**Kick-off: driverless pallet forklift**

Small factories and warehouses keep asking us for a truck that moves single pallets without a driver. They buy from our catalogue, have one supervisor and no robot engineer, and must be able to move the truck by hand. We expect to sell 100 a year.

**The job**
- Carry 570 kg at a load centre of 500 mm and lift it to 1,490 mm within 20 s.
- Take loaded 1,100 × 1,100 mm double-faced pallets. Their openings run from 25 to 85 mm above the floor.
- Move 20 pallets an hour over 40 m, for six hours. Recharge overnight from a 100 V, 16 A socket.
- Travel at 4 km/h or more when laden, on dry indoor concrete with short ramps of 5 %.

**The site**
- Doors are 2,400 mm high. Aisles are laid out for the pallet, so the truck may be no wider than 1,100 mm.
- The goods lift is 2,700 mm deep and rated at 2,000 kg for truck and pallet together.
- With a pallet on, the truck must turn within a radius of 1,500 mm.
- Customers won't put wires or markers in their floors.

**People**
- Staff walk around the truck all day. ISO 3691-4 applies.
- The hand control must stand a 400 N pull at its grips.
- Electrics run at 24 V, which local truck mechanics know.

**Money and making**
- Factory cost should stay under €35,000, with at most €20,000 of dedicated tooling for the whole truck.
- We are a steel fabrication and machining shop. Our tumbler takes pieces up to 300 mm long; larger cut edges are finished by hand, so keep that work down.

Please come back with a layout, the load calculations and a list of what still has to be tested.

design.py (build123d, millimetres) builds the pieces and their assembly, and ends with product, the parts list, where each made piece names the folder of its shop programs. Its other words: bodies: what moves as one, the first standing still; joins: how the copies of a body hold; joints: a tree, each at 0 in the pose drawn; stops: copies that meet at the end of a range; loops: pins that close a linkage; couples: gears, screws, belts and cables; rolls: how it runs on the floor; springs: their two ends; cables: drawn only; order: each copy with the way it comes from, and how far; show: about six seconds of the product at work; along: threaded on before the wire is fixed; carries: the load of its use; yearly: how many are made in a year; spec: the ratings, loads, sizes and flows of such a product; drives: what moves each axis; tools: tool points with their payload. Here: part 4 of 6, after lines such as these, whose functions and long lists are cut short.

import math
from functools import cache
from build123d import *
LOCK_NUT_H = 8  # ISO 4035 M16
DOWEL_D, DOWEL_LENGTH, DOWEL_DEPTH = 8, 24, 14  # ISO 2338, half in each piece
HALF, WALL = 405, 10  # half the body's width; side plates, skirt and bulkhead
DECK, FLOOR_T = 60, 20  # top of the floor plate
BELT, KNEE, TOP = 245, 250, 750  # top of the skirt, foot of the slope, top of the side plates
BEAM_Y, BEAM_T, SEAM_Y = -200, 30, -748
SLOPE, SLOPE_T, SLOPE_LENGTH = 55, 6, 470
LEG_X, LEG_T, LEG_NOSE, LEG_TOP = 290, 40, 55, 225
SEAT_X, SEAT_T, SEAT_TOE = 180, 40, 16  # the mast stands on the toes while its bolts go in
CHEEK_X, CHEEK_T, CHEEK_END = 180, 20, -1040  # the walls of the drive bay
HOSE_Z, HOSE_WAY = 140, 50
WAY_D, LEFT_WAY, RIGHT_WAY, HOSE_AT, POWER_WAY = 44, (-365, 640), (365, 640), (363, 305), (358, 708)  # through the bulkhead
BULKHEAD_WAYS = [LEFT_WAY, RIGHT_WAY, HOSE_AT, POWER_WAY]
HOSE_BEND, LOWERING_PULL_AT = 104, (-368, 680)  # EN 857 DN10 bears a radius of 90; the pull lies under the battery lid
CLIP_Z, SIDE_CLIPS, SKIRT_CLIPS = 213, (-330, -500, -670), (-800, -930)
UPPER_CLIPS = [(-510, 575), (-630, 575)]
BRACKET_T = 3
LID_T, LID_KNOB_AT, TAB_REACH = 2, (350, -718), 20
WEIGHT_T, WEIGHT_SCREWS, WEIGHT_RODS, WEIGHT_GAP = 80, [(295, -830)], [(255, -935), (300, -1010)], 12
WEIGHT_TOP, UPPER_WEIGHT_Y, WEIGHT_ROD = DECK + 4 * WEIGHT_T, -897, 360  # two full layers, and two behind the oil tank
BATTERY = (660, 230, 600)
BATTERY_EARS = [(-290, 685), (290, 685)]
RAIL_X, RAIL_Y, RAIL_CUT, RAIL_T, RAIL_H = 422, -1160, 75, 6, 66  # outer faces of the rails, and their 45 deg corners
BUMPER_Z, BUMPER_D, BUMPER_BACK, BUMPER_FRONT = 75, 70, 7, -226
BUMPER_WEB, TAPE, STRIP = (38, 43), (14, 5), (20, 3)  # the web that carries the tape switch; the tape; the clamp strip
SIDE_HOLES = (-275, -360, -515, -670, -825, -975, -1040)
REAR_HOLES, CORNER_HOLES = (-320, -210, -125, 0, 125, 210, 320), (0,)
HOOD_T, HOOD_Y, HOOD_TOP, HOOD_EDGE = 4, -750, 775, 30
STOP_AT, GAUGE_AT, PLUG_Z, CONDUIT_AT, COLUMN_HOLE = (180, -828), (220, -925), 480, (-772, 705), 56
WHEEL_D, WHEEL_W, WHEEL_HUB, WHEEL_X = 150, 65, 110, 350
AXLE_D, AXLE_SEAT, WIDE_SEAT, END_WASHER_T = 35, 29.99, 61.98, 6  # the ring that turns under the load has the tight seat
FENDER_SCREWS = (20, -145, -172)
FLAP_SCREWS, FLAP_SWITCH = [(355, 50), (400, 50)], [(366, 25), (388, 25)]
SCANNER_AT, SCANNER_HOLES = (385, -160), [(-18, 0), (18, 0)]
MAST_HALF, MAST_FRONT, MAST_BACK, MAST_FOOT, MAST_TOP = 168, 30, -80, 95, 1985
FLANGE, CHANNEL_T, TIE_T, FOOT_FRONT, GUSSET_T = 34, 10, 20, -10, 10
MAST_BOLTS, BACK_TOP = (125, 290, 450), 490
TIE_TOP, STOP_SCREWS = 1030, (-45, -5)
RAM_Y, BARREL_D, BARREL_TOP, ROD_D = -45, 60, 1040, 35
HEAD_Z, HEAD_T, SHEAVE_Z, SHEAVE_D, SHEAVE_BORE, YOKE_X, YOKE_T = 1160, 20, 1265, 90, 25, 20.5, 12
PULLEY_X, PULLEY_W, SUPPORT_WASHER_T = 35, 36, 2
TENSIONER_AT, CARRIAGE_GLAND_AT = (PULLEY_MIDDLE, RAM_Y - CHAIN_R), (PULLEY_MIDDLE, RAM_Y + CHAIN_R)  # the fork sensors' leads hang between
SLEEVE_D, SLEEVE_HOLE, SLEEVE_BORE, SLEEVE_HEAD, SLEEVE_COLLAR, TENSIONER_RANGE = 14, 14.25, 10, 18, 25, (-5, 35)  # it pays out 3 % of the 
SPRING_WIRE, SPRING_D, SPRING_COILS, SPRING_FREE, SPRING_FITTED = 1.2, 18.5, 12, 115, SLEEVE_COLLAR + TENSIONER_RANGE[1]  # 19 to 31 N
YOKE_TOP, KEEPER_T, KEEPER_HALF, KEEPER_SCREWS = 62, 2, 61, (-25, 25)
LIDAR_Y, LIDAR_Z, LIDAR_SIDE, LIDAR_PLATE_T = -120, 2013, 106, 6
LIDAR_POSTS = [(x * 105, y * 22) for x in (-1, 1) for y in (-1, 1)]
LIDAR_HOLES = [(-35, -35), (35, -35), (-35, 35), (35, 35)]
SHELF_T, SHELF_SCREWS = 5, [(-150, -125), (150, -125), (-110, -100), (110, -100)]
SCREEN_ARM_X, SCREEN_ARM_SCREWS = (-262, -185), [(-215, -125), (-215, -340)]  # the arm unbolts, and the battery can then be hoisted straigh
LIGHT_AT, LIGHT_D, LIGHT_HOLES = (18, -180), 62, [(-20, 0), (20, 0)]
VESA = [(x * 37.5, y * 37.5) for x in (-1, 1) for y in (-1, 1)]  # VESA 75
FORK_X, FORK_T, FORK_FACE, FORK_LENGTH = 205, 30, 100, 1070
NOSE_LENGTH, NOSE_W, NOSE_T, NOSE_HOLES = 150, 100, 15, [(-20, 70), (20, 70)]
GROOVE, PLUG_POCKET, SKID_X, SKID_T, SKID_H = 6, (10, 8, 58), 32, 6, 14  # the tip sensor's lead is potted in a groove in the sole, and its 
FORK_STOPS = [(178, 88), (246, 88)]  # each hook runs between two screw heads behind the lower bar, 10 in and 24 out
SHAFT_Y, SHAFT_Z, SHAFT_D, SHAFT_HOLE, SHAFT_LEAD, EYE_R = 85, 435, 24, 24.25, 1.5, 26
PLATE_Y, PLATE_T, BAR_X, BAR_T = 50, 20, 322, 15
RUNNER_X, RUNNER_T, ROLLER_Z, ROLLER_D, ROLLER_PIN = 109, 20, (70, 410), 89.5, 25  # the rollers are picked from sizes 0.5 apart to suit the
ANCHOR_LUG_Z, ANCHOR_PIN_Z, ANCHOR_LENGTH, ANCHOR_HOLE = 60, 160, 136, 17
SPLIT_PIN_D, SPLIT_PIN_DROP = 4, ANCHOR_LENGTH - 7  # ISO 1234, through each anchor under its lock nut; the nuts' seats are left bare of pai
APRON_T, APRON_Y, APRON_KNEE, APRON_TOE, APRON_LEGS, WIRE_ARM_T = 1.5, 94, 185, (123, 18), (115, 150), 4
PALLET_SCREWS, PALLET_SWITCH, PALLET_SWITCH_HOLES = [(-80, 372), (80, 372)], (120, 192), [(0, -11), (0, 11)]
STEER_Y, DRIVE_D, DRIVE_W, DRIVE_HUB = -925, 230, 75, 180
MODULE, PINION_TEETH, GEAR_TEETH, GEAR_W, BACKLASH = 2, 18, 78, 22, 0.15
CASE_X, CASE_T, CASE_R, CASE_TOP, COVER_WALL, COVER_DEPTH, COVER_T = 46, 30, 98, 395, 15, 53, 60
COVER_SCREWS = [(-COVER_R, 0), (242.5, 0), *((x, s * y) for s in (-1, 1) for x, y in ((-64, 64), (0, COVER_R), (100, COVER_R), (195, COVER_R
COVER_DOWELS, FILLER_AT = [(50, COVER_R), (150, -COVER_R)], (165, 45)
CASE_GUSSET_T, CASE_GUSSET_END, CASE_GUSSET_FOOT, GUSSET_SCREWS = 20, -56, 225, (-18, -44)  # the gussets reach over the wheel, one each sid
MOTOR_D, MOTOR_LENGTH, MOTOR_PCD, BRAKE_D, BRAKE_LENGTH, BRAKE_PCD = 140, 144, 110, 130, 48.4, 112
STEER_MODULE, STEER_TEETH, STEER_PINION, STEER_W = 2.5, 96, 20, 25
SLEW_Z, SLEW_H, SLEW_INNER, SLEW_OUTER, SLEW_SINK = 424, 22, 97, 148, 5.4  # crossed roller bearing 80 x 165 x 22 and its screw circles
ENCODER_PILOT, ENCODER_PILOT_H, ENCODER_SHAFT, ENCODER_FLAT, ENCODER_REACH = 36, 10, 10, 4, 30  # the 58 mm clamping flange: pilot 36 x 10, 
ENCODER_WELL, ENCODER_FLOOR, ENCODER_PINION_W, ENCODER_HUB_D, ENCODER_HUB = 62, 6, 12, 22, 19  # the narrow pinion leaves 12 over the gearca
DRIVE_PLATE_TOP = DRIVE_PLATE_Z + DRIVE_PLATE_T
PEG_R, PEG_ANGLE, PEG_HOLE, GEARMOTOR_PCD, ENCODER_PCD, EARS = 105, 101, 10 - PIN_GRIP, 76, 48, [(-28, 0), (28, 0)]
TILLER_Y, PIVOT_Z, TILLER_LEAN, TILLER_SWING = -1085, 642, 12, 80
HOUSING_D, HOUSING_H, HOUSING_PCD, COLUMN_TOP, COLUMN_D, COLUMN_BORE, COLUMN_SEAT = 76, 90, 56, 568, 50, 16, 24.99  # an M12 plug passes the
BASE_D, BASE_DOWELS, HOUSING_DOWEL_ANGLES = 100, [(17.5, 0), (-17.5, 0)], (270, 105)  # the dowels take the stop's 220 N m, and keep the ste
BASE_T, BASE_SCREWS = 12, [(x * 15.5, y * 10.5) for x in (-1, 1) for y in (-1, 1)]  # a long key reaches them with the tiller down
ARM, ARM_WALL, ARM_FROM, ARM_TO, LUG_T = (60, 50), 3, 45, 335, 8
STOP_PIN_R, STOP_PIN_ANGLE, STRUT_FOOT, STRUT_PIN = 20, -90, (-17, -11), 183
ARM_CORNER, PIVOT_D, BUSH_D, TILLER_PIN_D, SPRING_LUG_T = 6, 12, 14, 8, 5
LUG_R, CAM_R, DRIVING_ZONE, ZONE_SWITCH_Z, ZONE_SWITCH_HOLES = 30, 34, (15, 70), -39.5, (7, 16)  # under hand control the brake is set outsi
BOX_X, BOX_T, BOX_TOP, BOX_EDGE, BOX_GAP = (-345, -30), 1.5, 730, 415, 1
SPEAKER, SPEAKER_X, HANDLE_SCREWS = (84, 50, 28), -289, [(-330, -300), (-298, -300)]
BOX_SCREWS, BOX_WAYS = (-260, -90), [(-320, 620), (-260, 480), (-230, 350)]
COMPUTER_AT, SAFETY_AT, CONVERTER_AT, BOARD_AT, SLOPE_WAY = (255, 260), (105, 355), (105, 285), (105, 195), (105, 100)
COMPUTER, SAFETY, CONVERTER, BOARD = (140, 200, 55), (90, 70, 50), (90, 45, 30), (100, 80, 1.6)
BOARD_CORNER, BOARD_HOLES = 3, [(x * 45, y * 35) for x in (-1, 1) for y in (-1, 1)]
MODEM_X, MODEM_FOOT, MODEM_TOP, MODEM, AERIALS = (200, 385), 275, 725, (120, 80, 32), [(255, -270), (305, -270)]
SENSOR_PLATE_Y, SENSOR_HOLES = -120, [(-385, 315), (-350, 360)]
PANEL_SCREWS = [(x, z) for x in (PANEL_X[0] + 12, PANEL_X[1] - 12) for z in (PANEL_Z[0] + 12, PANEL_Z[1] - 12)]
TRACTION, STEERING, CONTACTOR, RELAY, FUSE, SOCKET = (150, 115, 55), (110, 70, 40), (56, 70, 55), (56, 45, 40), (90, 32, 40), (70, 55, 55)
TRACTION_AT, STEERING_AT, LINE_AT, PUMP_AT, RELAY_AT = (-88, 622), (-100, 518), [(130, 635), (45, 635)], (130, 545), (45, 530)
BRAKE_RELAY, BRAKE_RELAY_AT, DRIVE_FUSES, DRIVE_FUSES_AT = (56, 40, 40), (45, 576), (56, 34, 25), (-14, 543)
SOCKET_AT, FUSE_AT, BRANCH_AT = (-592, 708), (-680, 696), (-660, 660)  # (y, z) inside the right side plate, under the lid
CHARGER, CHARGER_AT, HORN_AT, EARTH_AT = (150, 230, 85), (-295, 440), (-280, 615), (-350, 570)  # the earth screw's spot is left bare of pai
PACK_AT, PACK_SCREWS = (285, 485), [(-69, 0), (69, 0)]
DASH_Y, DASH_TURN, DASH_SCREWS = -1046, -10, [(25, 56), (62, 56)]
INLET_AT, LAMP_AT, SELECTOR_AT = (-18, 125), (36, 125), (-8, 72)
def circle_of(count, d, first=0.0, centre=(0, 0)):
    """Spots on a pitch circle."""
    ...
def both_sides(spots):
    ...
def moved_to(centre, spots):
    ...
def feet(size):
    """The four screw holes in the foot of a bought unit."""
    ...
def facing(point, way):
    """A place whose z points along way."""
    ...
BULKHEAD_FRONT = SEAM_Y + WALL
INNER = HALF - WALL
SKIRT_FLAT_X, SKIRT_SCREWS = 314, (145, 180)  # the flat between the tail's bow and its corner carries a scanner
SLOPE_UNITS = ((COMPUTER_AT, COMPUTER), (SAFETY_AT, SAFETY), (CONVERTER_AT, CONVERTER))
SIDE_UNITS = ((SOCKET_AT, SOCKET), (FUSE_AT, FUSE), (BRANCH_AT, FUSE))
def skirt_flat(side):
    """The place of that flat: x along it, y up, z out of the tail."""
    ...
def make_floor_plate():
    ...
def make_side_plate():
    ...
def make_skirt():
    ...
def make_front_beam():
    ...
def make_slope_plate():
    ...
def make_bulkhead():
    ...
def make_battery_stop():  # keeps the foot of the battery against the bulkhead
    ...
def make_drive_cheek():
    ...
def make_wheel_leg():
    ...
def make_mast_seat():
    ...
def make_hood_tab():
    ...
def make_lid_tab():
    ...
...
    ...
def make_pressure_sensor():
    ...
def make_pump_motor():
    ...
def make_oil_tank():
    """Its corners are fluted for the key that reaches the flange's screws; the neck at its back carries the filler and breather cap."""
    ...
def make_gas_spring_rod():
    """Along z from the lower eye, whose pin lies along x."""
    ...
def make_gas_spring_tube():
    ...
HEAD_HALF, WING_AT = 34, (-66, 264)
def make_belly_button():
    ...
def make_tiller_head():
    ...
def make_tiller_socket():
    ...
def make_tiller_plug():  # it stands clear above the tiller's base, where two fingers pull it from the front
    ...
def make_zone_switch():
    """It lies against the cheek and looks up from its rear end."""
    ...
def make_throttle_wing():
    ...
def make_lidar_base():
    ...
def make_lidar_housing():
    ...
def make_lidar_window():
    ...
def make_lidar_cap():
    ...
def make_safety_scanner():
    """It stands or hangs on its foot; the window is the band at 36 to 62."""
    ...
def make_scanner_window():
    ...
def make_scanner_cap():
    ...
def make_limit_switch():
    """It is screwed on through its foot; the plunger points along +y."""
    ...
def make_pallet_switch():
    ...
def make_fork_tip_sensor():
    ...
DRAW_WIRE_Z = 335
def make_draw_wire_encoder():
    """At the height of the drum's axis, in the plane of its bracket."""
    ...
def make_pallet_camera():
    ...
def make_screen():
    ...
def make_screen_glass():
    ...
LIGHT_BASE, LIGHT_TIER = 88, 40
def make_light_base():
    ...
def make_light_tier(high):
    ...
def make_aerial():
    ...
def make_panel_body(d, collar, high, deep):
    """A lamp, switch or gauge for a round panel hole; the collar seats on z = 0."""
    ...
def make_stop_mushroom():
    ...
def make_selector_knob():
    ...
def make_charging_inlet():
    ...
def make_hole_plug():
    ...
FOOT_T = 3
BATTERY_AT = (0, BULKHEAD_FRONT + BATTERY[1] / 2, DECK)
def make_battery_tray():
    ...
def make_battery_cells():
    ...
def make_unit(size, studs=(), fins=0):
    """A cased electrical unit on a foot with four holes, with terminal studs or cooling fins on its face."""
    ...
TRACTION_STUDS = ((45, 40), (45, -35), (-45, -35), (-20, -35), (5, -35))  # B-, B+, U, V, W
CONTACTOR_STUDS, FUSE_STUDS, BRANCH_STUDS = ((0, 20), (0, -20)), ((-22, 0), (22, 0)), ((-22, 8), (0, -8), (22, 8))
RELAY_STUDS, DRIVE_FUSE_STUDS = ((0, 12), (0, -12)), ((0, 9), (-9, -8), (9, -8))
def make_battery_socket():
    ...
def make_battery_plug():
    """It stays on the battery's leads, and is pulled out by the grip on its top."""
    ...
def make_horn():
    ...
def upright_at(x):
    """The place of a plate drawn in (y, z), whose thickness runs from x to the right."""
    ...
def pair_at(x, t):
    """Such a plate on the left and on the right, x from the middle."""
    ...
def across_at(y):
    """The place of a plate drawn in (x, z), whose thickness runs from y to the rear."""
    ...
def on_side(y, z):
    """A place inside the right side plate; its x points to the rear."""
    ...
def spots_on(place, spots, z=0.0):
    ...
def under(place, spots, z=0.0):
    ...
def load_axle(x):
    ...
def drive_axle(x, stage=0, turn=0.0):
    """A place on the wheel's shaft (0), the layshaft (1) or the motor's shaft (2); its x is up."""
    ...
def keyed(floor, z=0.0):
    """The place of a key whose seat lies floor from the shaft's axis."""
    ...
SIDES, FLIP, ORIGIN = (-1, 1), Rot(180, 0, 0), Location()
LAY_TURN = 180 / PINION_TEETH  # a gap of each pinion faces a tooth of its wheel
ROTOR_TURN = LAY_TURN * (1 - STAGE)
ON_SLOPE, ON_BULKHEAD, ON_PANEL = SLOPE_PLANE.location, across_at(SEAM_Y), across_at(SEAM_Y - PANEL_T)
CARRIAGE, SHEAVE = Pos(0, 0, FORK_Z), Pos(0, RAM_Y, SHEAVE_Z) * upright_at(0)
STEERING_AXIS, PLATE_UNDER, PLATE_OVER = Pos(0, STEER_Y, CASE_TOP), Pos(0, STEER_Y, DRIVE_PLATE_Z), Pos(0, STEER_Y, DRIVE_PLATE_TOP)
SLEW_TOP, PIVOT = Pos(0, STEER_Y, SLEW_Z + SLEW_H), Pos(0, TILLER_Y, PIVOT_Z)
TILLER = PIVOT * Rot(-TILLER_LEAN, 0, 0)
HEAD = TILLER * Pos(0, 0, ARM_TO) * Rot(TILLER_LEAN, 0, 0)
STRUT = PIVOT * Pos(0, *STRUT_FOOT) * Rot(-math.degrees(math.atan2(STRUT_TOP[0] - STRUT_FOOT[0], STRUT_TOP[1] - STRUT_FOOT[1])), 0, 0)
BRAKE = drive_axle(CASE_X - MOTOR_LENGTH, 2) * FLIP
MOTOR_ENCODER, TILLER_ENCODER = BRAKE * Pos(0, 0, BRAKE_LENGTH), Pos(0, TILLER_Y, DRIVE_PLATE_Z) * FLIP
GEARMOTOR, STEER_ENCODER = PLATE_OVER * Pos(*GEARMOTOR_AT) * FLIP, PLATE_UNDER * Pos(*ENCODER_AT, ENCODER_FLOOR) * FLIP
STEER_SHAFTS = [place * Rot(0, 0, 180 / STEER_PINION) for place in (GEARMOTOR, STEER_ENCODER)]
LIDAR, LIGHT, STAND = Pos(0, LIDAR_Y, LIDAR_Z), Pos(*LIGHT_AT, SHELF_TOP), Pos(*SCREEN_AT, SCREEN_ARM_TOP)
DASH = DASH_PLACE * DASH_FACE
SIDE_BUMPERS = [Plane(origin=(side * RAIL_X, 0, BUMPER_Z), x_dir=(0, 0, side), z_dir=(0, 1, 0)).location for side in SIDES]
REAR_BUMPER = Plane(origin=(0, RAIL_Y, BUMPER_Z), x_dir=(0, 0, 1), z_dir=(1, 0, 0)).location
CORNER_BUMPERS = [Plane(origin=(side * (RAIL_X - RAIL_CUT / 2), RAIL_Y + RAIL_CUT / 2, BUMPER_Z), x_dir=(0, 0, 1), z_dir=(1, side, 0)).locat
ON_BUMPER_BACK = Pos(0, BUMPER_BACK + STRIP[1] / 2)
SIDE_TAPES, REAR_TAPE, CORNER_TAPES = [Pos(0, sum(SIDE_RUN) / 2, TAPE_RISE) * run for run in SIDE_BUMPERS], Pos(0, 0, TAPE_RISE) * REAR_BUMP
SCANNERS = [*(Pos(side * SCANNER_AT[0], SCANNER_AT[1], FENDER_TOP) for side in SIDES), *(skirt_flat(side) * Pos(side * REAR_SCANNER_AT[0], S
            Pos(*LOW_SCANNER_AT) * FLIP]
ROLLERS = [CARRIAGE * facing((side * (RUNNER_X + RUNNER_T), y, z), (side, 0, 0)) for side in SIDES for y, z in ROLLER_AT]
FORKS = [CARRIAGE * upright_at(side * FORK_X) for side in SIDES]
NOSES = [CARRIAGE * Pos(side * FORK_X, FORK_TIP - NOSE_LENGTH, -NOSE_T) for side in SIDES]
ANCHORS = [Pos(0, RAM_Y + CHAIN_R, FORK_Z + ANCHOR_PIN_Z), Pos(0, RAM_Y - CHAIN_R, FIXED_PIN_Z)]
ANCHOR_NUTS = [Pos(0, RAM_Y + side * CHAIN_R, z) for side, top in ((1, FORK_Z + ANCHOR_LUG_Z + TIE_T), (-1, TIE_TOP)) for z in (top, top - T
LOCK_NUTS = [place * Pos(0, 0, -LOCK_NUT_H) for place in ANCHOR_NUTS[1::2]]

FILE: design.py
TENSIONER, RAM_TOP = Pos(*TENSIONER_AT, TIE_TOP - TIE_T - SPRING_FITTED), Pos(0, RAM_Y, SHEAVE_Z)
LOWERING_PULL = facing((LOWERING_PULL_AT[0], BULKHEAD_FRONT, LOWERING_PULL_AT[1]), (0, 1, 0))
BOX_ENDS = [upright_at(BOX_X[0]), upright_at(BOX_X[1] - BRACKET_T)]
CLIPS = [Plane(origin=(side * HALF, y, z), x_dir=(0, side, 0), z_dir=(side, 0, 0)).location for side in SIDES for y, z in [(y, CLIP_Z) for y in SIDE_CLIPS + SKIRT_CLIPS] + UPPER_CLIPS * (side < 0)]
CAMERA = upright_at(HALF) * Pos(sum(y for y, _ in UPPER_CLIPS) / 2, UPPER_CLIPS[0][1])
PACK = ON_BULKHEAD * Pos(*PACK_AT)
WEIGHTS = [Pos(0, 0, DECK + (layer + (side < 0)) * WEIGHT_T) * Rot(0, 180 * (side < 0), 0) for layer in range(4) for side in SIDES]
PADS = [place * Pos(0, 0, PAD_Z) for place in ROLLERS]
DRAG_WASHER = Pos(0, TILLER_Y, BEARING_TOP + SWIVEL_LUG_Z - DRAG_T)
PALLET_SWITCH_PLACE = CARRIAGE * Plane(origin=(PALLET_SWITCH[0], FORK_BACK, PALLET_SWITCH[1]), x_dir=(-1, 0, 0), z_dir=(0, 1, 0)).location
CAP, BUTTON, HEX, WASHER_T = "ISO4762", "ISO7380", "ISO4017", 1.6

# name: standard, diameter, length and the place of each head
SCREWS = {
    "Weight screw": (CAP, 16, 180, spots_on(ORIGIN, both_sides(WEIGHT_SCREWS), DECK + 2 * WEIGHT_T)),
    "Axle screw": (CAP, 12, 25, [place * FLIP for place in load_axle(LEG_X - END_WASHER_T)]),
    "Bumper screw": (BUTTON, 6, 16, [run * facing((0, BUMPER_BACK + STRIP[1], z), (0, 1, 0)) for runs, holes in ((SIDE_BUMPERS, SIDE_HOLES), ([REAR_BUMPER], REAR_HOLES), (CORNER_BUMPERS, CORNER_HOLES)) for run in runs for z in holes]),
    "Hood screw": (BUTTON, 6, 16, [place * Pos(0, 0, WASHER_T) for place in HOOD_SCREW_PLACES]),
    "Box screw": (BUTTON, 6, 10, BOX_SCREW_PLACES + MODEM_SCREW_PLACES),
    "Speaker screw": (BUTTON, 4, 10, spots_on(SPEAKER_PLACE, feet(SPEAKER), FOOT_T)),
    "Handle screw": (BUTTON, 4, 8, under(ORIGIN, HANDLE_SCREWS, BOX_TOP)),
    "Clip screw": (BUTTON, 5, 10, [place * Pos(0, 0, 1.2) for place in CLIPS]),
    "Camera screw": (CAP, 5, 12, spots_on(upright_at(HALF), UPPER_CLIPS, 3)),
    "Battery screw": (CAP, 10, 16, under(across_at(BULKHEAD_FRONT + 6), BATTERY_EARS)),
    "Earth screw": (BUTTON, 6, 10, [ON_BULKHEAD * Pos(*EARTH_AT, 1)]),
    "Pack screw": (CAP, 8, 25, spots_on(PACK, PACK_SCREWS, PACK_FLANGE)),
    "Flange screw": (CAP, 6, 20, [place for face in PACK_FACES for place in spots_on(PACK * face, PACK_HOLES, 8)]),
    "Charger screw": (CAP, 5, 12, spots_on(ON_BULKHEAD, moved_to(CHARGER_AT, feet(CHARGER)), FOOT_T)),
    "Plate screw": (CAP, 6, 12, spots_on(ON_PANEL, PANEL_SCREWS)),
    "Controller screw": (CAP, 4, 8, [place for centre, size in PANEL_UNITS for place in spots_on(ON_PANEL, moved_to(centre, feet(size)), FOOT_T)]),
    "Fuse screw": (CAP, 4, 10, [place for centre, size in SIDE_UNITS for place in spots_on(on_side(*centre), feet(size), FOOT_T)]),
    "Computer screw": (CAP, 4, 8, [place for centre, size in SLOPE_UNITS for place in spots_on(ON_SLOPE, moved_to(centre, feet(size)), FOOT_T)]),
    "Modem screw": (CAP, 4, 10, spots_on(MODEM_PLACE, feet(MODEM), FOOT_T)),
    "Board screw": (CAP, 3, 6, spots_on(ON_SLOPE, moved_to(BOARD_AT, BOARD_HOLES), 10 + BOARD[2])),
    "Dash screw": (CAP, 6, 12, spots_on(DASH_PLACE, DASH_SCREWS, 3)),
    "Inlet screw": (BUTTON, 4, 12, spots_on(DASH, INLET_HOLES, 4)),
    "Fender screw": (BUTTON, 6, 16, [Pos(side * (LEG_X + LEG_T / 2), y, FENDER_TOP + 3 * (side < 0 and y < SENSOR_PLATE_Y)) for side in SIDES for y in FENDER_SCREWS]),
    "Flap screw": (BUTTON, 5, 10, spots_on(ORIGIN, both_sides(FLAP_SCREWS), FENDER_TOP + FLAP_T)),
    "Flap switch screw": (BUTTON, 4, 12, spots_on(ORIGIN, both_sides(FLAP_SWITCH), FENDER_TOP)),
    "Scanner screw": (BUTTON, 4, 12, [place for scanner in SCANNERS for place in under(scanner, SCANNER_HOLES, -3)]),
    "Scanner bracket screw": (BUTTON, 8, 12, [skirt_flat(side) * Pos(0, z, 3) for side in SIDES for z in SKIRT_SCREWS]),
    "Low bracket screw": (BUTTON, 6, 12, LOW_BRACKET_PLACES),
    "Height sensor screw": (BUTTON, 5, 10, spots_on(across_at(SENSOR_PLATE_Y - 3), SENSOR_HOLES)),
    "Mast bolt": (HEX, 16, 50, under(across_at(MAST_BACK), both_sides([(SEAT_X + SEAT_T / 2, z) for z in MAST_BOLTS]))),
    "Mast stop screw": (BUTTON, 8, 25, [facing((side * MAST_HALF, y, STOP_Z + STOP_H / 2), (side, 0, 0)) for side in SIDES for y in STOP_SCREWS]),
    "Cylinder screw": (CAP, 12, 40, under(ORIGIN, [(0, RAM_Y)], MAST_FOOT - TIE_T)),
    "Ram head screw": (CAP, 12, 40, [Pos(0, RAM_Y, HEAD_Z + HEAD_T)]),
    "Keeper screw": (BUTTON, 5, 10, spots_on(RAM_TOP, KEEPER_HOLES, YOKE_TOP + KEEPER_T)),
    "Shelf screw": (CAP, 8, 20, spots_on(ORIGIN, SHELF_SCREWS, SHELF_TOP)),
    "Screen arm screw": (CAP, 8, 20, spots_on(ORIGIN, SCREEN_ARM_SCREWS, SCREEN_ARM_TOP)),
    "Light screw": (BUTTON, 4, 16, under(LIGHT, LIGHT_HOLES, -SHELF_T)),
    "Stand screw": (BUTTON, 5, 16, under(ORIGIN, STAND_HOLES, SHELF_TOP)),
    "Screen screw": (BUTTON, 4, 8, under(STAND * SCREEN_PLACE, VESA, -3)),
    "Lidar screw": (CAP, 5, 12, under(LIDAR, LIDAR_HOLES, -LIDAR_PLATE_T)),
    "Lidar plate screw": (CAP, 6, 45, spots_on(LIDAR, LIDAR_POSTS)),
    "Backrest screw": (CAP, 8, 20, [CARRIAGE * place for place in BACKREST_SCREW_PLACES]),
    "Fork stop screw": (CAP, 8, 16, spots_on(CARRIAGE * across_at(PLATE_Y), both_sides(FORK_STOPS))),
    "Pallet plate screw": (BUTTON, 6, 12, [CARRIAGE * place for place in PALLET_SCREW_PLACES]),
    "Pallet switch screw": (BUTTON, 4, 25, spots_on(PALLET_SWITCH_PLACE, PALLET_SWITCH_HOLES, 16)),
    "Wire arm screw": (CAP, 6, 16, spots_on(CARRIAGE, WIRE_ARM_HOLES, SIDE_BAR[1] + WIRE_ARM_T)),
    "Tip sensor screw": (CAP, 4, 20, [place for nose in NOSES for place in under(nose, NOSE_HOLES, -8)]),
    "Motor screw": (CAP, 8, 35, spots_on(drive_axle(CASE_FACE - MOTOR_SINK[1], 2), MOTOR_HOLES)),
    "Brake screw": (CAP, 6, 60, spots_on(BRAKE, BRAKE_HOLES, BRAKE_LENGTH)),
    "Motor encoder screw": (CAP, 4, 8, spots_on(MOTOR_ENCODER, EARS, 2)),
    "Gear cover screw": (CAP, 8, 75, spots_on(drive_axle(CASE_FACE + COVER_T), COVER_SCREWS)),
    "Drive wheel screw": (CAP, 12, 30, [drive_axle(HUB_FLOOR - END_WASHER_T) * FLIP]),
    "Gearcase screw": (CAP, 10, 35, spots_on(STEERING_AXIS, CASE_SCREW_SPOTS, STEER_W - CASE_SINK[1])),
    "Inner ring screw": (CAP, 5, 25, spots_on(SLEW_TOP, circle_of(10, SLEW_INNER), -SLEW_SINK)),
    "Outer ring screw": (CAP, 5, 25, under(SLEW_TOP, circle_of(10, SLEW_OUTER), SLEW_SINK - SLEW_H)),
    "Gearmotor screw": (CAP, 6, 30, under(PLATE_UNDER, moved_to(GEARMOTOR_AT, GEARMOTOR_HOLES))),
    "Steering encoder screw": (CAP, 4, 12, under(PLATE_UNDER, moved_to(ENCODER_AT, ENCODER_HOLES))),
    "Housing screw": (CAP, 6, 30, under(PLATE_UNDER, circle_of(4, HOUSING_PCD, 45, COLUMN_AT))),
    "Tiller encoder screw": (CAP, 4, 8, spots_on(TILLER_ENCODER, EARS, 2)),
    "Drive plate screw": (CAP, 10, 40, spots_on(PLATE_OVER, DRIVE_PLATE_SCREWS)),
    "Tiller base screw": (CAP, 6, 20, spots_on(PIVOT, BASE_SCREWS, BASE_TOP)),
    "Zone switch screw": (BUTTON, 3, 16, spots_on(PIVOT * upright_at(JAW_X + LUG_T), [(y, ZONE_SWITCH_Z) for y in ZONE_SWITCH_HOLES])),
    "Tiller head screw": (BUTTON, 6, 16, [TILLER * place for place in ARM_SCREW_PLACES]),
}

# name: diameter and the place of each nut; sheet thinner than its screw isn't tapped
NUTS = {
    "Flap nut": (5, under(ORIGIN, both_sides(FLAP_SCREWS), LEG_TOP)),
    "Stand nut": (5, spots_on(ORIGIN, STAND_HOLES, SCREEN_ARM_TOP + BRACKET_T)),
    "Screen arm nut": (8, under(ORIGIN, SCREEN_ARM_SCREWS, TIE_TOP)),
    "Speaker nut": (4, under(SPEAKER_PLACE, feet(SPEAKER), -BOX_T)),
    "Weight nut": (16, spots_on(ORIGIN, both_sides(WEIGHT_RODS), WEIGHT_TOP)),
    "Pad nut": (10, [place * Pos(0, 0, ROLLER_PIN_ENDS[0]) * FLIP for place in ROLLERS]),
    "Inlet nut": (4, under(DASH, INLET_HOLES, -BRACKET_T)),
    "Modem nut": (4, under(MODEM_PLACE, feet(MODEM), -BRACKET_T)),
    "Aerial nut": (6, under(ORIGIN, AERIALS, MODEM_TOP - BRACKET_T)),
}


def copies_at(piece, places):
    return [place * piece for place in places]


def screws(name):
    return copies_at(make_screw(*SCREWS[name][:3]), SCREWS[name][3])


def nuts(name):
    return copies_at(make_nut(NUTS[name][0]), NUTS[name][1])


BEARINGS_6205 = [drive_axle(CASE_FACE - 15, 1), drive_axle(OUTER_BEARING_X, 1), Pos(0, TILLER_Y, DRIVE_PLATE_TOP + HOUSING_SEAT), Pos(0, TILLER_Y, BEARING_TOP - 15)]
SHEAVE_BEARINGS = [SHEAVE * Pos(0, 0, z) for z in (-18, 1)]
WHEEL_BEARINGS = [place for z in WHEEL_BEARING_Z for place in load_axle(WHEEL_X + z)]
INNER_TAPER, OUTER_TAPER = drive_axle(CASE_FACE - CUP_DEPTH), drive_axle(OUTER_BEARING_X + 16.25) * FLIP
GEAR_KEYS = [drive_axle(sum(SLOW_KEY) / 2), drive_axle(sum(FAST_KEY) / 2, 1, LAY_TURN), drive_axle(sum(SLOW_KEY) / 2, 0, 180)]
PINIONS = [drive_axle(FAST_X - 1, 2, ROTOR_TURN), *(shaft * Pos(0, 0, drop) for shaft, drop in zip(STEER_SHAFTS, (PINION_DROP, ENCODER_REACH + 1)))]
SET_SCREWS = [encoder * facing((bore / 2 + 6, 0, COLLAR_Z), (1, 0, 0)) for encoder, bore in ((MOTOR_ENCODER, 14), (TILLER_ENCODER, 20))]
SET_SCREWS += [PINIONS[2] * ENCODER_SET_SCREW * Pos(0, 0, ENCODER_FLAT + 6 - ENCODER_HUB_D / 2)]
BRAKE_HUB = drive_axle(CASE_X - MOTOR_LENGTH, 2, ROTOR_TURN) * FLIP

if __name__ == "__main__":
    assembly = Compound(children=[
        Pos(0, 0, DECK - FLOOR_T) * make_floor_plate(),  # Floor plate-1
        *copies_at(make_side_plate(), pair_at(INNER, WALL)),  # Side plate
        Pos(0, 0, DECK) * make_skirt(),  # Skirt-1
        across_at(BEAM_Y) * make_front_beam(),  # Front beam-1
        ON_SLOPE * Pos(0, 0, -SLOPE_T) * make_slope_plate(),  # Slope plate-1
        across_at(BULKHEAD_FRONT) * make_bulkhead(),  # Bulkhead-1
        Pos(0, BULKHEAD_FRONT + BATTERY[1] + 3, DECK) * make_battery_stop(),  # Battery stop-1
        *copies_at(make_drive_cheek(), pair_at(CHEEK_X, CHEEK_T)),  # Drive cheek
        *copies_at(make_wheel_leg(), pair_at(LEG_X, LEG_T)),  # Wheel leg
        *copies_at(make_mast_seat(), pair_at(SEAT_X, SEAT_T)),  # Mast seat
        *copies_at(make_hood_tab(), [place * Pos(0, 0, -HOOD_T - WALL) for place in HOOD_SCREW_PLACES]),  # Hood tab
        *copies_at(make_lid_tab(), [Pos(x, y, TOP - WALL) * Rot(0, 0, -90) for x, y in both_sides([LID_KNOB_AT])]),  # Lid tab
        *copies_at(make_side_rail(), [Pos(0, 0, BUMPER_Z) * Rot(0, turn, 0) for turn in (180, 0)]),  # Side rail
        across_at(RAIL_Y + RAIL_T) * Pos(0, BUMPER_Z) * make_rear_rail(),  # Rear rail-1
        *copies_at(make_counterweight(), WEIGHTS[:4]),  # Counterweight
        *copies_at(make_upper_counterweight(), WEIGHTS[4:]),  # Upper counterweight
        *copies_at(make_weight_rod(), spots_on(ORIGIN, both_sides(WEIGHT_RODS), DECK - FLOOR_T + WEIGHT_ROD)),  # Weight rod
        *copies_at(make_side_bumper(), SIDE_BUMPERS),  # Side bumper
        REAR_BUMPER * make_rear_bumper(),  # Rear bumper-1
        *copies_at(make_corner_bumper(), CORNER_BUMPERS),  # Corner bumper
        *copies_at(make_side_strip(), [run * ON_BUMPER_BACK for run in SIDE_BUMPERS]),  # Side strip
        REAR_BUMPER * ON_BUMPER_BACK * make_rear_strip(),  # Rear strip-1
        *copies_at(make_corner_strip(), [run * ON_BUMPER_BACK for run in CORNER_BUMPERS]),  # Corner strip
        *copies_at(make_tape_switch(SIDE_TAPE_HALF), SIDE_TAPES),  # Side tape switch
        REAR_TAPE * make_tape_switch(REAR_TAPE_HALF),  # Rear tape switch-1
        *copies_at(make_tape_switch(CORNER_TAPE_HALF), CORNER_TAPES),  # Corner tape switch
        ORIGIN * make_hood(),  # Hood-1
        PLUG_PLACE * make_hole_plug(),  # Hood plug-1
        ORIGIN * make_window_trim(),  # Window trim-1
        *copies_at(make_ring(6.4, 18, WASHER_T), HOOD_SCREW_PLACES),  # Hood washer
        hood_top(*STOP_AT) * make_panel_body(22, 30, 11, 47),  # Emergency stop body-1
        hood_top(*STOP_AT) * make_stop_mushroom(),  # Emergency stop button-1
        hood_top(*GAUGE_AT) * make_panel_body(48, 60, 4, 36),  # Battery gauge-1
        hood_top(*GAUGE_AT) * Pos(0, 0, -HOOD_T - 6) * make_ring(48, 60, 6),  # Gauge nut-1
        *copies_at(make_ring(22, 29, 6), [hood_top(*STOP_AT) * Pos(0, 0, -HOOD_T - 6), *spots_on(DASH, [LAMP_AT, SELECTOR_AT], -9)]),  # Panel nut
        ORIGIN * make_battery_lid(),  # Battery lid-1
        ON_SLOPE * Pos(0, LID_GRIP[0], LID_T) * make_lid_grip(),  # Lid grip-1
        *copies_at(make_lid_knob(), LID_KNOBS),  # Lid knob
        ORIGIN * make_control_box(),  # Control box-1

        SPEAKER_PLACE * make_unit(SPEAKER, fins=5),  # Speaker-1
        Pos(0, 0, BOX_TOP + BOX_T) * make_box_handle(),  # Box handle-1
        *copies_at(make_control_box_end(), BOX_ENDS),  # Control box end
        *copies_at(make_grommet(24, 30, BRACKET_T), [place for end in BOX_ENDS for place in spots_on(end, BOX_WAYS)]),  # Grommet
        *copies_at(make_grommet(36, WAY_D, WALL), spots_on(across_at(BULKHEAD_FRONT), BULKHEAD_WAYS)),  # Bulkhead grommet
        ON_SLOPE * Pos(*SLOPE_WAY, -SLOPE_T) * make_grommet(36, WAY_D, SLOPE_T),  # Slope grommet-1
        across_at(BEAM_Y) * Pos(0, HOSE_Z) * make_grommet(20, HOSE_WAY, BEAM_T),  # Hose grommet-1
        hood_side(-1, *CONDUIT_AT) * Pos(0, 0, -HOOD_T) * make_grommet(CONDUIT_D, 24, HOOD_T),  # Hood grommet-1
        *copies_at(make_cable_gland(), [TENSIONER * Pos(0, 0, -SLEEVE_HEAD) * FLIP, CARRIAGE * Pos(*CARRIAGE_GLAND_AT, ANCHOR_LUG_Z + TIE_T)]),  # Cable gland
        *copies_at(make_p_clip(), CLIPS),  # Conduit clip
        ORIGIN * make_modem_bracket(),  # Modem bracket-1
        MODEM_PLACE * make_unit(MODEM),  # Modem-1
        *copies_at(make_aerial(), spots_on(ORIGIN, AERIALS, MODEM_TOP)),  # Aerial
        CAMERA * make_pallet_camera(),  # Pallet camera-1
        ON_SLOPE * Pos(*COMPUTER_AT) * make_unit(COMPUTER, fins=9),  # Computer-1
        ON_SLOPE * Pos(*SAFETY_AT) * make_unit(SAFETY),  # Safety controller-1
        ON_SLOPE * Pos(*CONVERTER_AT) * make_unit(CONVERTER, fins=4),  # DC converter-1
        *copies_at(make_standoff(), spots_on(ON_SLOPE, moved_to(BOARD_AT, BOARD_HOLES))),  # Standoff
        ON_SLOPE * Pos(*BOARD_AT, 10) * make_interface_board(),  # Interface board-1
        Pos(*BATTERY_AT) * make_battery_tray(),  # Battery tray-1
        Pos(*BATTERY_AT) * make_battery_cells(),  # Battery-1
        *copies_at(make_ring(10.5, 20, 2), under(across_at(BULKHEAD_FRONT + 4), BATTERY_EARS)),  # Battery washer
        ON_BULKHEAD * Pos(*EARTH_AT) * make_earth_lug(),  # Earth lug-1
        ON_BULKHEAD * make_electrical_plate(),  # Electrical plate-1
        ON_PANEL * Pos(*TRACTION_AT) * make_unit(TRACTION, TRACTION_STUDS),  # Traction controller-1
        ON_PANEL * Pos(*STEERING_AT) * make_unit(STEERING, fins=6),  # Steering controller-1
        *copies_at(make_unit(CONTACTOR, CONTACTOR_STUDS), spots_on(ON_PANEL, [*LINE_AT, PUMP_AT])),  # Contactor
        ON_PANEL * Pos(*RELAY_AT) * make_unit(RELAY, RELAY_STUDS),  # Key relay-1
        ON_PANEL * Pos(*BRAKE_RELAY_AT) * make_unit(BRAKE_RELAY),  # Brake relay-1
        ON_PANEL * Pos(*DRIVE_FUSES_AT) * make_unit(DRIVE_FUSES, DRIVE_FUSE_STUDS),  # Drive fuses-1
        on_side(*FUSE_AT) * make_unit(FUSE, FUSE_STUDS),  # Main fuse-1
        on_side(*BRANCH_AT) * make_unit(FUSE, BRANCH_STUDS),  # Branch fuses-1
        on_side(*SOCKET_AT) * make_battery_socket(),  # Battery socket-1
        on_side(*SOCKET_AT) * Pos(0, 0, SOCKET[2]) * make_battery_plug(),  # Battery plug-1
        ON_BULKHEAD * Pos(*CHARGER_AT) * make_unit(CHARGER, fins=9),  # Charger-1
        ON_BULKHEAD * Pos(*HORN_AT) * make_horn(),  # Horn-1
        PACK * make_pump_block(),  # Pump and valve block-1
        PACK * GAUGE_PORT * make_pressure_sensor(),  # Pressure sensor-1
        PACK * PRESSURE_PORT * make_hose_elbow(),  # Hose elbow-1
        LOWERING_PULL * make_lowering_pull(),  # Lowering pull-1
        PACK * PACK_FACES[0] * make_pump_motor(),  # Pump motor-1
        PACK * PACK_FACES[1] * make_oil_tank(),  # Oil tank-1
        DASH_PLACE * make_dash_panel(),  # Dash panel-1
        DASH * Pos(*INLET_AT) * make_charging_inlet(),  # Charging inlet-1
        DASH * Pos(*LAMP_AT) * make_panel_body(22, 26, 8, 30),  # Charge lamp-1
        DASH * Pos(*SELECTOR_AT) * make_panel_body(22, 30, 6, 34),  # Mode switch-1
        DASH * Pos(*SELECTOR_AT) * make_selector_knob(),  # Mode switch knob-1
        # load wheels and guards
        *copies_at(make_stub_axle(), load_axle(LEG_OUT)),  # Stub axle
        *copies_at(make_end_washer(), [*load_axle(LEG_X - END_WASHER_T), drive_axle(HUB_FLOOR - END_WASHER_T)]),  # End washer
        *copies_at(make_load_wheel_hub(), load_axle(WHEEL_X)),  # Load wheel hub
        *copies_at(make_tyre(WHEEL_HUB, WHEEL_D, WHEEL_W), load_axle(WHEEL_X)),  # Load tyre
        *copies_at(make_ring(30, 40, 16, 1), WHEEL_BEARINGS),  # Wheel bearing inner ring
        *copies_at(make_ring(40.6, 62, 16, 0, 1), WHEEL_BEARINGS),  # Wheel bearing outer ring
        *copies_at(make_circlip(28.6, 36, 1.5), load_axle(WHEEL_X + WHEEL_BEARING_Z[1] + WHEEL_BEARING_W)),  # Axle circlip
        *copies_at(make_ring(30.2, 38, WHEEL_RIB[1] - WHEEL_RIB[0]), load_axle(WHEEL_X + WHEEL_RIB[0])),  # Wheel spacer
        *copies_at(make_hub_cap(), load_axle(WHEEL_X + WHEEL_W)),  # Hub cap
        ORIGIN * make_left_fender(),  # Left fender-1
        ORIGIN * make_right_fender(),  # Right fender-1
        *copies_at(make_tyre_flap(), [Pos(side * FLAP_X, 0) for side in SIDES]),  # Tyre flap
        *copies_at(make_limit_switch(), [Pos(side * (FLAP_SWITCH[0][0] + 11), FLAP_SWITCH[0][1], LEG_TOP) * Rot(0, 180, 0) for side in SIDES]),  # Flap switch
        ORIGIN * make_height_sensor_bracket(),  # Height sensor bracket-1
        Pos(0, SENSOR_PLATE_Y, DRAW_WIRE_Z) * make_draw_wire_encoder(),  # Draw-wire encoder-1
        skirt_flat(-1) * make_left_scanner_bracket(),  # Left scanner bracket-1
        skirt_flat(1) * make_right_scanner_bracket(),  # Right scanner bracket-1
        ORIGIN * make_low_scanner_bracket(),  # Low scanner bracket-1
        *copies_at(make_safety_scanner(), SCANNERS),  # Safety scanner
        *copies_at(make_scanner_window(), SCANNERS),  # Scanner window
        *copies_at(make_scanner_cap(), SCANNERS),  # Scanner cap
        # mast
        *copies_at(make_upright(), [Pos(side * MAST_HALF, MAST_MIDDLE, MAST_FOOT) * Rot(0, 0, 90 * side) for side in SIDES]),  # Upright
        across_at(MAST_BACK) * make_mast_back(),  # Mast back-1
        Pos(0, 0, MAST_FOOT - TIE_T) * make_mast_foot(),  # Mast foot-1
        Pos(0, 0, TIE_TOP - TIE_T) * make_middle_tie(),  # Middle tie-1
        *copies_at(make_tie_gusset(), pair_at(MAST_HALF - 6 - GUSSET_T, GUSSET_T)),  # Tie gusset
        Pos(0, 0, MAST_TOP - TIE_T) * make_top_tie(),  # Top tie-1
        *copies_at(make_mast_stop(), [place * Pos(MAST_MIDDLE, STOP_Z) for place in pair_at(MAST_HALF - CHANNEL_T - TIE_T, TIE_T)]),  # Mast stop
        *copies_at(make_ring(6.6, 14, LIDAR_Z - LIDAR_PLATE_T - MAST_TOP), spots_on(LIDAR, LIDAR_POSTS, MAST_TOP - LIDAR_Z)),  # Lidar post
        LIDAR * Pos(0, 0, -LIDAR_PLATE_T) * make_lidar_plate(),  # Lidar plate-1
        LIDAR * make_lidar_base(),  # Lidar base-1
        LIDAR * make_lidar_housing(),  # Lidar housing-1
        LIDAR * make_lidar_window(),  # Lidar window-1
        LIDAR * make_lidar_cap(),  # Lidar cap-1
        Pos(0, 0, TIE_TOP) * make_shelf(),  # Shelf-1
        Pos(0, 0, SHELF_TOP) * make_screen_arm(),  # Screen arm-1
        STAND * make_screen_stand(),  # Screen stand-1
        STAND * SCREEN_PLACE * make_screen(),  # Touchscreen-1
        STAND * SCREEN_PLACE * make_screen_glass(),  # Touchscreen glass-1
        LIGHT * make_light_base(),  # Stack light base-1
        LIGHT * Pos(0, 0, LIGHT_BASE) * make_light_tier(LIGHT_TIER),  # Green lamp-1
        LIGHT * Pos(0, 0, LIGHT_BASE + LIGHT_TIER) * make_light_tier(LIGHT_TIER),  # Amber lamp-1
        LIGHT * Pos(0, 0, LIGHT_BASE + 2 * LIGHT_TIER) * make_light_tier(LIGHT_TIER),  # Red lamp-1
        LIGHT * Pos(0, 0, LIGHT_BASE + 3 * LIGHT_TIER) * make_light_tier(16),  # Stack light cap-1
        # lift
        Pos(0, RAM_Y, MAST_FOOT) * make_cylinder_barrel(),  # Lift cylinder barrel-1
        Pos(0, RAM_Y, HEAD_Z) * make_cylinder_rod(),  # Lift cylinder rod-1
        Pos(0, RAM_Y, HEAD_Z) * make_ram_head(),  # Ram head-1
        *copies_at(make_ram_yoke(), [SHEAVE * Pos(0, 0, z) for z in (-YOKE_X - YOKE_T, YOKE_X)]),  # Ram yoke
        SHEAVE * make_chain_sheave(),  # Chain sheave-1
        SHEAVE * make_sheave_pin(),  # Sheave pin-1
        *copies_at(make_ring(25, 35, SUPPORT_WASHER_T), [SHEAVE * Pos(0, 0, z) for z in (-20, -1, 18, YOKE_X + YOKE_T)]),  # Support washer
        *copies_at(make_ring(25, 36.6, 17, 1), SHEAVE_BEARINGS),  # Sheave bearing inner ring
        *copies_at(make_ring(37.2, 62, 17, 0, 1), SHEAVE_BEARINGS),  # Sheave bearing outer ring
        SHEAVE * Pos(0, 0, PULLEY_X) * make_cable_pulley(),  # Cable pulley-1
        RAM_TOP * make_sheave_keeper(),  # Sheave keeper-1
        TENSIONER * make_tensioner_sleeve(),  # Tensioner sleeve-1
        TENSIONER * make_tensioner_spring(),  # Tensioner spring-1
        TENSIONER * Pos(0, 0, SLEEVE_GROOVE) * make_circlip(13.4, 19, 1),  # Sleeve circlip-1
        *copies_at(make_circlip(23.9, 31, 1.2), [SHEAVE * Pos(0, 0, CLIP_GROOVE_X), Pos(0, TILLER_Y, DRIVE_PLATE_TOP + HOUSING_SEAT - 1.2)]),  # Shaft circlip
        *copies_at(make_chain_anchor(), ANCHORS),  # Chain anchor
        *copies_at(make_nut(16), ANCHOR_NUTS),  # Anchor nut
        *copies_at(make_nut(16, LOCK_NUT_H), LOCK_NUTS),  # Anchor lock nut
        *copies_at(make_split_pin(), [place * Plane(origin=(SPLIT_PIN / 2, 0, -SPLIT_PIN_DROP), x_dir=(0, 1, 0), z_dir=(1, 0, 0)).location for place in ANCHORS]),  # Split pin
        *copies_at(make_ring(25, 33.6, 15, 1), BEARINGS_6205),  # Ball bearing inner ring
        *copies_at(make_ring(34.2, 52, 15, 0, 1), BEARINGS_6205),  # Ball bearing outer ring
        # carriage
        CARRIAGE * across_at(FORK_BACK) * make_carriage_plate(),  # Carriage plate-1
        *copies_at(make_carriage_runner(), [CARRIAGE * place for place in pair_at(RUNNER_X, RUNNER_T)]),  # Carriage runner
        *copies_at(make_carriage_side_bar(), [CARRIAGE * place for place in pair_at(BAR_X, BAR_T)]),  # Carriage side bar
        CARRIAGE * upright_at(-BAR_T / 2) * make_shaft_lug(),  # Shaft lug-1
        CARRIAGE * Pos(0, 0, ANCHOR_LUG_Z) * make_chain_lug(),  # Chain lug-1
        *copies_at(make_roller_pin(), ROLLERS),  # Roller pin
        *copies_at(make_side_pad(), PADS),  # Side pad
        *copies_at(make_set_screw(10, PAD_SCREW), [place * Pos(0, 0, PAD_THREAD - 3 - PAD_SCREW) * FLIP for place in PADS]),  # Pad screw
        *copies_at(make_ring(35, 50, ROLLER_W, 1), [place * Pos(0, 0, ROLLER_COLLAR) for place in ROLLERS]),  # Mast roller inner ring
        *copies_at(make_ring(50.2, ROLLER_D, ROLLER_W, 0, 2), [place * Pos(0, 0, ROLLER_COLLAR) for place in ROLLERS]),  # Mast roller
        CARRIAGE * upright_at(0) * Pos(SHAFT_Y, SHAFT_Z) * make_fork_shaft(),  # Fork shaft-1
        *copies_at(make_fork(), FORKS),  # Fork
        *copies_at(make_fork_hook(), FORKS),  # Fork hook
        *copies_at(make_fork_potting(), FORKS),  # Fork potting
        *copies_at(make_fork_nose(), NOSES),  # Fork nose
        *copies_at(make_fork_skid(), [nose * place for nose in NOSES for place in pair_at(SKID_X, SKID_T)]),  # Fork skid
        *copies_at(make_fork_tip_sensor(), NOSES),  # Fork tip sensor
        *copies_at(make_clamp_knob(), [CARRIAGE * Pos(side * FORK_X, SHAFT_Y, SHAFT_Z + SHAFT_D / 2) for side in SIDES]),  # Fork clamp knob
        CARRIAGE * make_backrest(),  # Backrest-1
        CARRIAGE * make_pallet_plate(),  # Pallet plate-1
        PALLET_SWITCH_PLACE * make_pallet_switch(),  # Pallet switch-1
        CARRIAGE * Pos(0, 0, SIDE_BAR[1]) * make_wire_arm(),  # Wire arm-1
        # drive unit
        drive_axle(CASE_X) * make_gearcase_plate(),  # Gearcase plate-1
        *copies_at(make_gearcase_gusset(), [across_at(STEER_Y + y) for y in (CASE_GUSSET_T - CASE_R, CASE_R)]),  # Gearcase gusset
        *copies_at(make_pin(DOWEL_D, DOWEL_LENGTH), spots_on(STEERING_AXIS, CASE_DOWEL_SPOTS, -DOWEL_LENGTH / 2)),  # Gearcase dowel
        drive_axle(CASE_FACE) * make_gear_cover(),  # Gear cover-1
        *copies_at(make_pin(DOWEL_D, DOWEL_LENGTH), spots_on(drive_axle(CASE_FACE - DOWEL_LENGTH / 2), COVER_DOWELS)),  # Cover dowel
        drive_axle(CASE_FACE + COVER_T) * Pos(*FILLER_AT) * make_filler_plug(),  # Filler plug-1
        drive_axle(CASE_X) * make_shaft_seal(),  # Shaft seal-1
        drive_axle(CASE_X, 1) * make_layshaft_cap(),  # Layshaft cap-1
        INNER_TAPER * make_taper_cup(*TAPER_30207),  # Inner taper cup-1
        INNER_TAPER * make_taper_cone(*TAPER_30207),  # Inner taper cone-1
        OUTER_TAPER * Pos(0, 0, -SHIM_T) * make_ring(42, 51.9, SHIM_T),  # Bearing shim-1
        OUTER_TAPER * make_taper_cup(*TAPER_30205),  # Outer taper cup-1
        OUTER_TAPER * make_taper_cone(*TAPER_30205),  # Outer taper cone-1
        drive_axle(0) * make_wheel_shaft(),  # Wheel shaft-1
        drive_axle(0, 1, LAY_TURN) * make_layshaft(),  # Layshaft-1
        *copies_at(make_drive_gear(), [drive_axle(SLOW_X), drive_axle(FAST_X, 1, LAY_TURN)]),  # Drive gear
        *copies_at(make_gear_spacer(), [drive_axle(SLOW_X + GEAR_W), drive_axle(CASE_FACE, 1)]),  # Gear spacer
        *copies_at(make_key(8, 7, GEAR_KEY), [place * keyed(GEAR_BORE / 2 - 4) for place in GEAR_KEYS]),  # Gear key
        drive_axle(sum(WHEEL_KEY) / 2) * keyed(12.5) * make_key(8, 7, WHEEL_KEY[1] - WHEEL_KEY[0]),  # Wheel key-1
        drive_axle(0) * make_drive_wheel_hub(),  # Drive wheel hub-1
        drive_axle(-DRIVE_W / 2) * make_tyre(DRIVE_HUB, DRIVE_D, DRIVE_W),  # Drive tyre-1
        drive_axle(CASE_X, 2) * make_traction_motor(),  # Traction motor stator-1
        drive_axle(CASE_X, 2, ROTOR_TURN) * make_traction_rotor(),  # Traction motor rotor-1
        PINIONS[0] * make_motor_pinion(),  # Motor pinion-1
        PINIONS[1] * make_steering_pinion(),  # Steering pinion-1
        PINIONS[1] * keyed(7.5, (PINION_W - STEER_HUB) / 2) * make_key(6, 6, STEER_KEY),  # Steering key-1
        PINIONS[1] * Pos(0, 0, PINION_W) * make_circlip(21, 28, 1.2),  # Steering circlip-1
        PINIONS[2] * make_encoder_pinion(),  # Encoder pinion-1
        *copies_at(make_key(5, 5, 20), [PINIONS[0] * keyed(4, 12), BRAKE_HUB * keyed(4, 11)]),  # Pinion key
        PINIONS[0] * Pos(0, 0, PINION_W) * make_circlip(13.4, 19, 1),  # Pinion circlip-1
        BRAKE * make_brake_body(),  # Brake body-1
        BRAKE_HUB * make_brake_disc(),  # Brake disc-1
        MOTOR_ENCODER * make_hollow_encoder(),  # Motor encoder-1
        MOTOR_ENCODER * make_encoder_hub(14),  # Motor encoder hub-1
        # steering
        STEERING_AXIS * make_steering_gear(),  # Steering gear-1
        Pos(0, STEER_Y, SLEW_Z) * make_slew_ring(80, 123.6, SLEW_INNER),  # Slewing bearing inner ring-1
        SLEW_TOP * FLIP * make_slew_ring(124, 165, SLEW_OUTER),  # Slewing bearing outer ring-1
        PLATE_UNDER * make_drive_plate(),  # Drive plate-1
        *copies_at(make_pin(DOWEL_D, DOWEL_LENGTH), spots_on(PLATE_UNDER, DRIVE_PLATE_DOWELS, -DOWEL_LENGTH / 2)),  # Drive plate dowel

        *copies_at(make_pin(10, 40), [STEERING_AXIS * Pos(0, PEG_R, STEER_W - PEG_DEPTH), *spots_on(PLATE_OVER, STEER_PEGS, -40)]),  # Steering stop peg
        PLATE_OVER * Pos(0, PEG_R) * make_home_switch(),  # Home switch-1
        GEARMOTOR * make_steering_gearmotor(),  # Steering gearmotor-1
        STEER_SHAFTS[0] * make_gearmotor_shaft(),  # Steering gearmotor shaft-1
        STEER_ENCODER * make_steering_encoder(),  # Steering encoder-1
        STEER_SHAFTS[1] * make_encoder_shaft(),  # Steering encoder shaft-1
        # tiller
        Pos(0, TILLER_Y, DRIVE_PLATE_TOP) * make_tiller_housing(),  # Tiller housing-1
        *copies_at(make_pin(DOWEL_D, DOWEL_LENGTH), spots_on(PLATE_OVER, HOUSING_DOWEL_SPOTS, -DOWEL_LENGTH / 2)),  # Housing dowel
        Pos(0, TILLER_Y, DRIVE_PLATE_TOP + HOUSING_SEAT + 15) * make_bearing_spacer(),  # Bearing spacer-1
        Pos(0, TILLER_Y, BEARING_TOP) * make_circlip(45, 55, 2),  # Housing circlip-1
        DRAG_WASHER * Pos(0, 0, -WAVE_ROOM) * make_wave_spring(),  # Wave spring-1
        DRAG_WASHER * make_friction_washer(),  # Friction washer-1
        Pos(0, TILLER_Y, BEARING_TOP) * make_tiller_column(),  # Tiller column-1
        *copies_at(make_pin(DOWEL_D, DOWEL_LENGTH), spots_on(Pos(0, TILLER_Y, COLUMN_TOP), BASE_DOWELS, -DOWEL_LENGTH / 2)),  # Tiller base dowel
        Pos(0, TILLER_Y, COLUMN_TOP) * make_tiller_socket(),  # Tiller socket-1
        Pos(0, TILLER_Y, COLUMN_TOP + BASE_T) * make_tiller_plug(),  # Tiller plug-1
        TILLER_ENCODER * make_hollow_encoder(),  # Tiller encoder-1
        TILLER_ENCODER * make_encoder_hub(20),  # Tiller encoder hub-1
        *copies_at(make_set_screw(4, 6), SET_SCREWS),  # Encoder set screw
        Pos(0, TILLER_Y, COLUMN_TOP) * make_tiller_base(),  # Tiller base-1
        *copies_at(make_tiller_cheek(), [PIVOT * place for place in pair_at(JAW_X, LUG_T)]),  # Tiller cheek
        PIVOT * upright_at(JAW_X) * Pos(0, ZONE_SWITCH_Z) * make_zone_switch(),  # Tiller zone switch-1
        *copies_at(make_spring_lug(), [PIVOT * place for place in pair_at(4.5, SPRING_LUG_T)]),  # Spring lug
        TILLER * make_tiller_arm(),  # Tiller arm-1
        TILLER * make_tiller_guard(),  # Tiller guard-1
        *copies_at(make_tiller_lug(), [TILLER * place for place in pair_at(LUG_X, LUG_T)]),  # Tiller lug
        *copies_at(make_ring(PIVOT_D + 0.06, BUSH_D, LUG_T), [TILLER * place for place in pair_at(LUG_X, LUG_T)]),  # Tiller bush
        PIVOT * upright_at(-35) * make_pin(PIVOT_D, 70),  # Tiller pivot pin-1
        PIVOT * upright_at(-35) * Pos(*STOP_PIN_AT) * make_pin(TILLER_PIN_D, 70),  # Tiller stop pin-1
        STRUT * upright_at(-10) * make_pin(TILLER_PIN_D, 20),  # Lower spring pin-1
        TILLER * upright_at(-30) * Pos(0, STRUT_PIN) * make_pin(TILLER_PIN_D, 60),  # Upper spring pin-1
        STRUT * make_gas_spring_rod(),  # Gas spring rod-1
        STRUT * make_gas_spring_tube(),  # Gas spring tube-1
        HEAD * make_tiller_head(),  # Tiller head-1
        HEAD * make_belly_button(),  # Belly button-1
        *copies_at(make_throttle_wing(), [HEAD * upright_at(side * (HEAD_HALF + 14)) * Pos(*WING_AT) for side in SIDES]),  # Throttle wing
        # screws
        *screws("Weight screw"),  # Weight screw
        *screws("Axle screw"),  # Axle screw
        *screws("Bumper screw"),  # Bumper screw
        *screws("Hood screw"),  # Hood screw
        *screws("Box screw"),  # Box screw
        *screws("Speaker screw"),  # Speaker screw
        *screws("Handle screw"),  # Handle screw
        *screws("Clip screw"),  # Clip screw
        *screws("Camera screw"),  # Camera screw
        *screws("Battery screw"),  # Battery screw
        *screws("Earth screw"),  # Earth screw
        *screws("Pack screw"),  # Pack screw
        *screws("Flange screw"),  # Flange screw
        *screws("Charger screw"),  # Charger screw
        *screws("Plate screw"),  # Plate screw
        *screws("Controller screw"),  # Controller screw
        *screws("Fuse screw"),  # Fuse screw
        *screws("Computer screw"),  # Computer screw
        *screws("Modem screw"),  # Modem screw
        *screws("Board screw"),  # Board screw
        *screws("Dash screw"),  # Dash screw
        *screws("Inlet screw"),  # Inlet screw
        *screws("Fender screw"),  # Fender screw
        *screws("Flap screw"),  # Flap screw
        *screws("Flap switch screw"),  # Flap switch screw
        *screws("Scanner screw"),  # Scanner screw
        *screws("Scanner bracket screw"),  # Scanner bracket screw
        *screws("Low bracket screw"),  # Low bracket screw
        *screws("Height sensor screw"),  # Height sensor screw
        *screws("Mast bolt"),  # Mast bolt
        *screws("Mast stop screw"),  # Mast stop screw
        *screws("Cylinder screw"),  # Cylinder screw
        *screws("Ram head screw"),  # Ram head screw
        *screws("Keeper screw"),  # Keeper screw
        *screws("Shelf screw"),  # Shelf screw
        *screws("Screen arm screw"),  # Screen arm screw
        *screws("Light screw"),  # Light screw
        *screws("Stand screw"),  # Stand screw
        *screws("Screen screw"),  # Screen screw
        *screws("Lidar screw"),  # Lidar screw
        *screws("Lidar plate screw"),  # Lidar plate screw
        *screws("Backrest screw"),  # Backrest screw
        *screws("Fork stop screw"),  # Fork stop screw
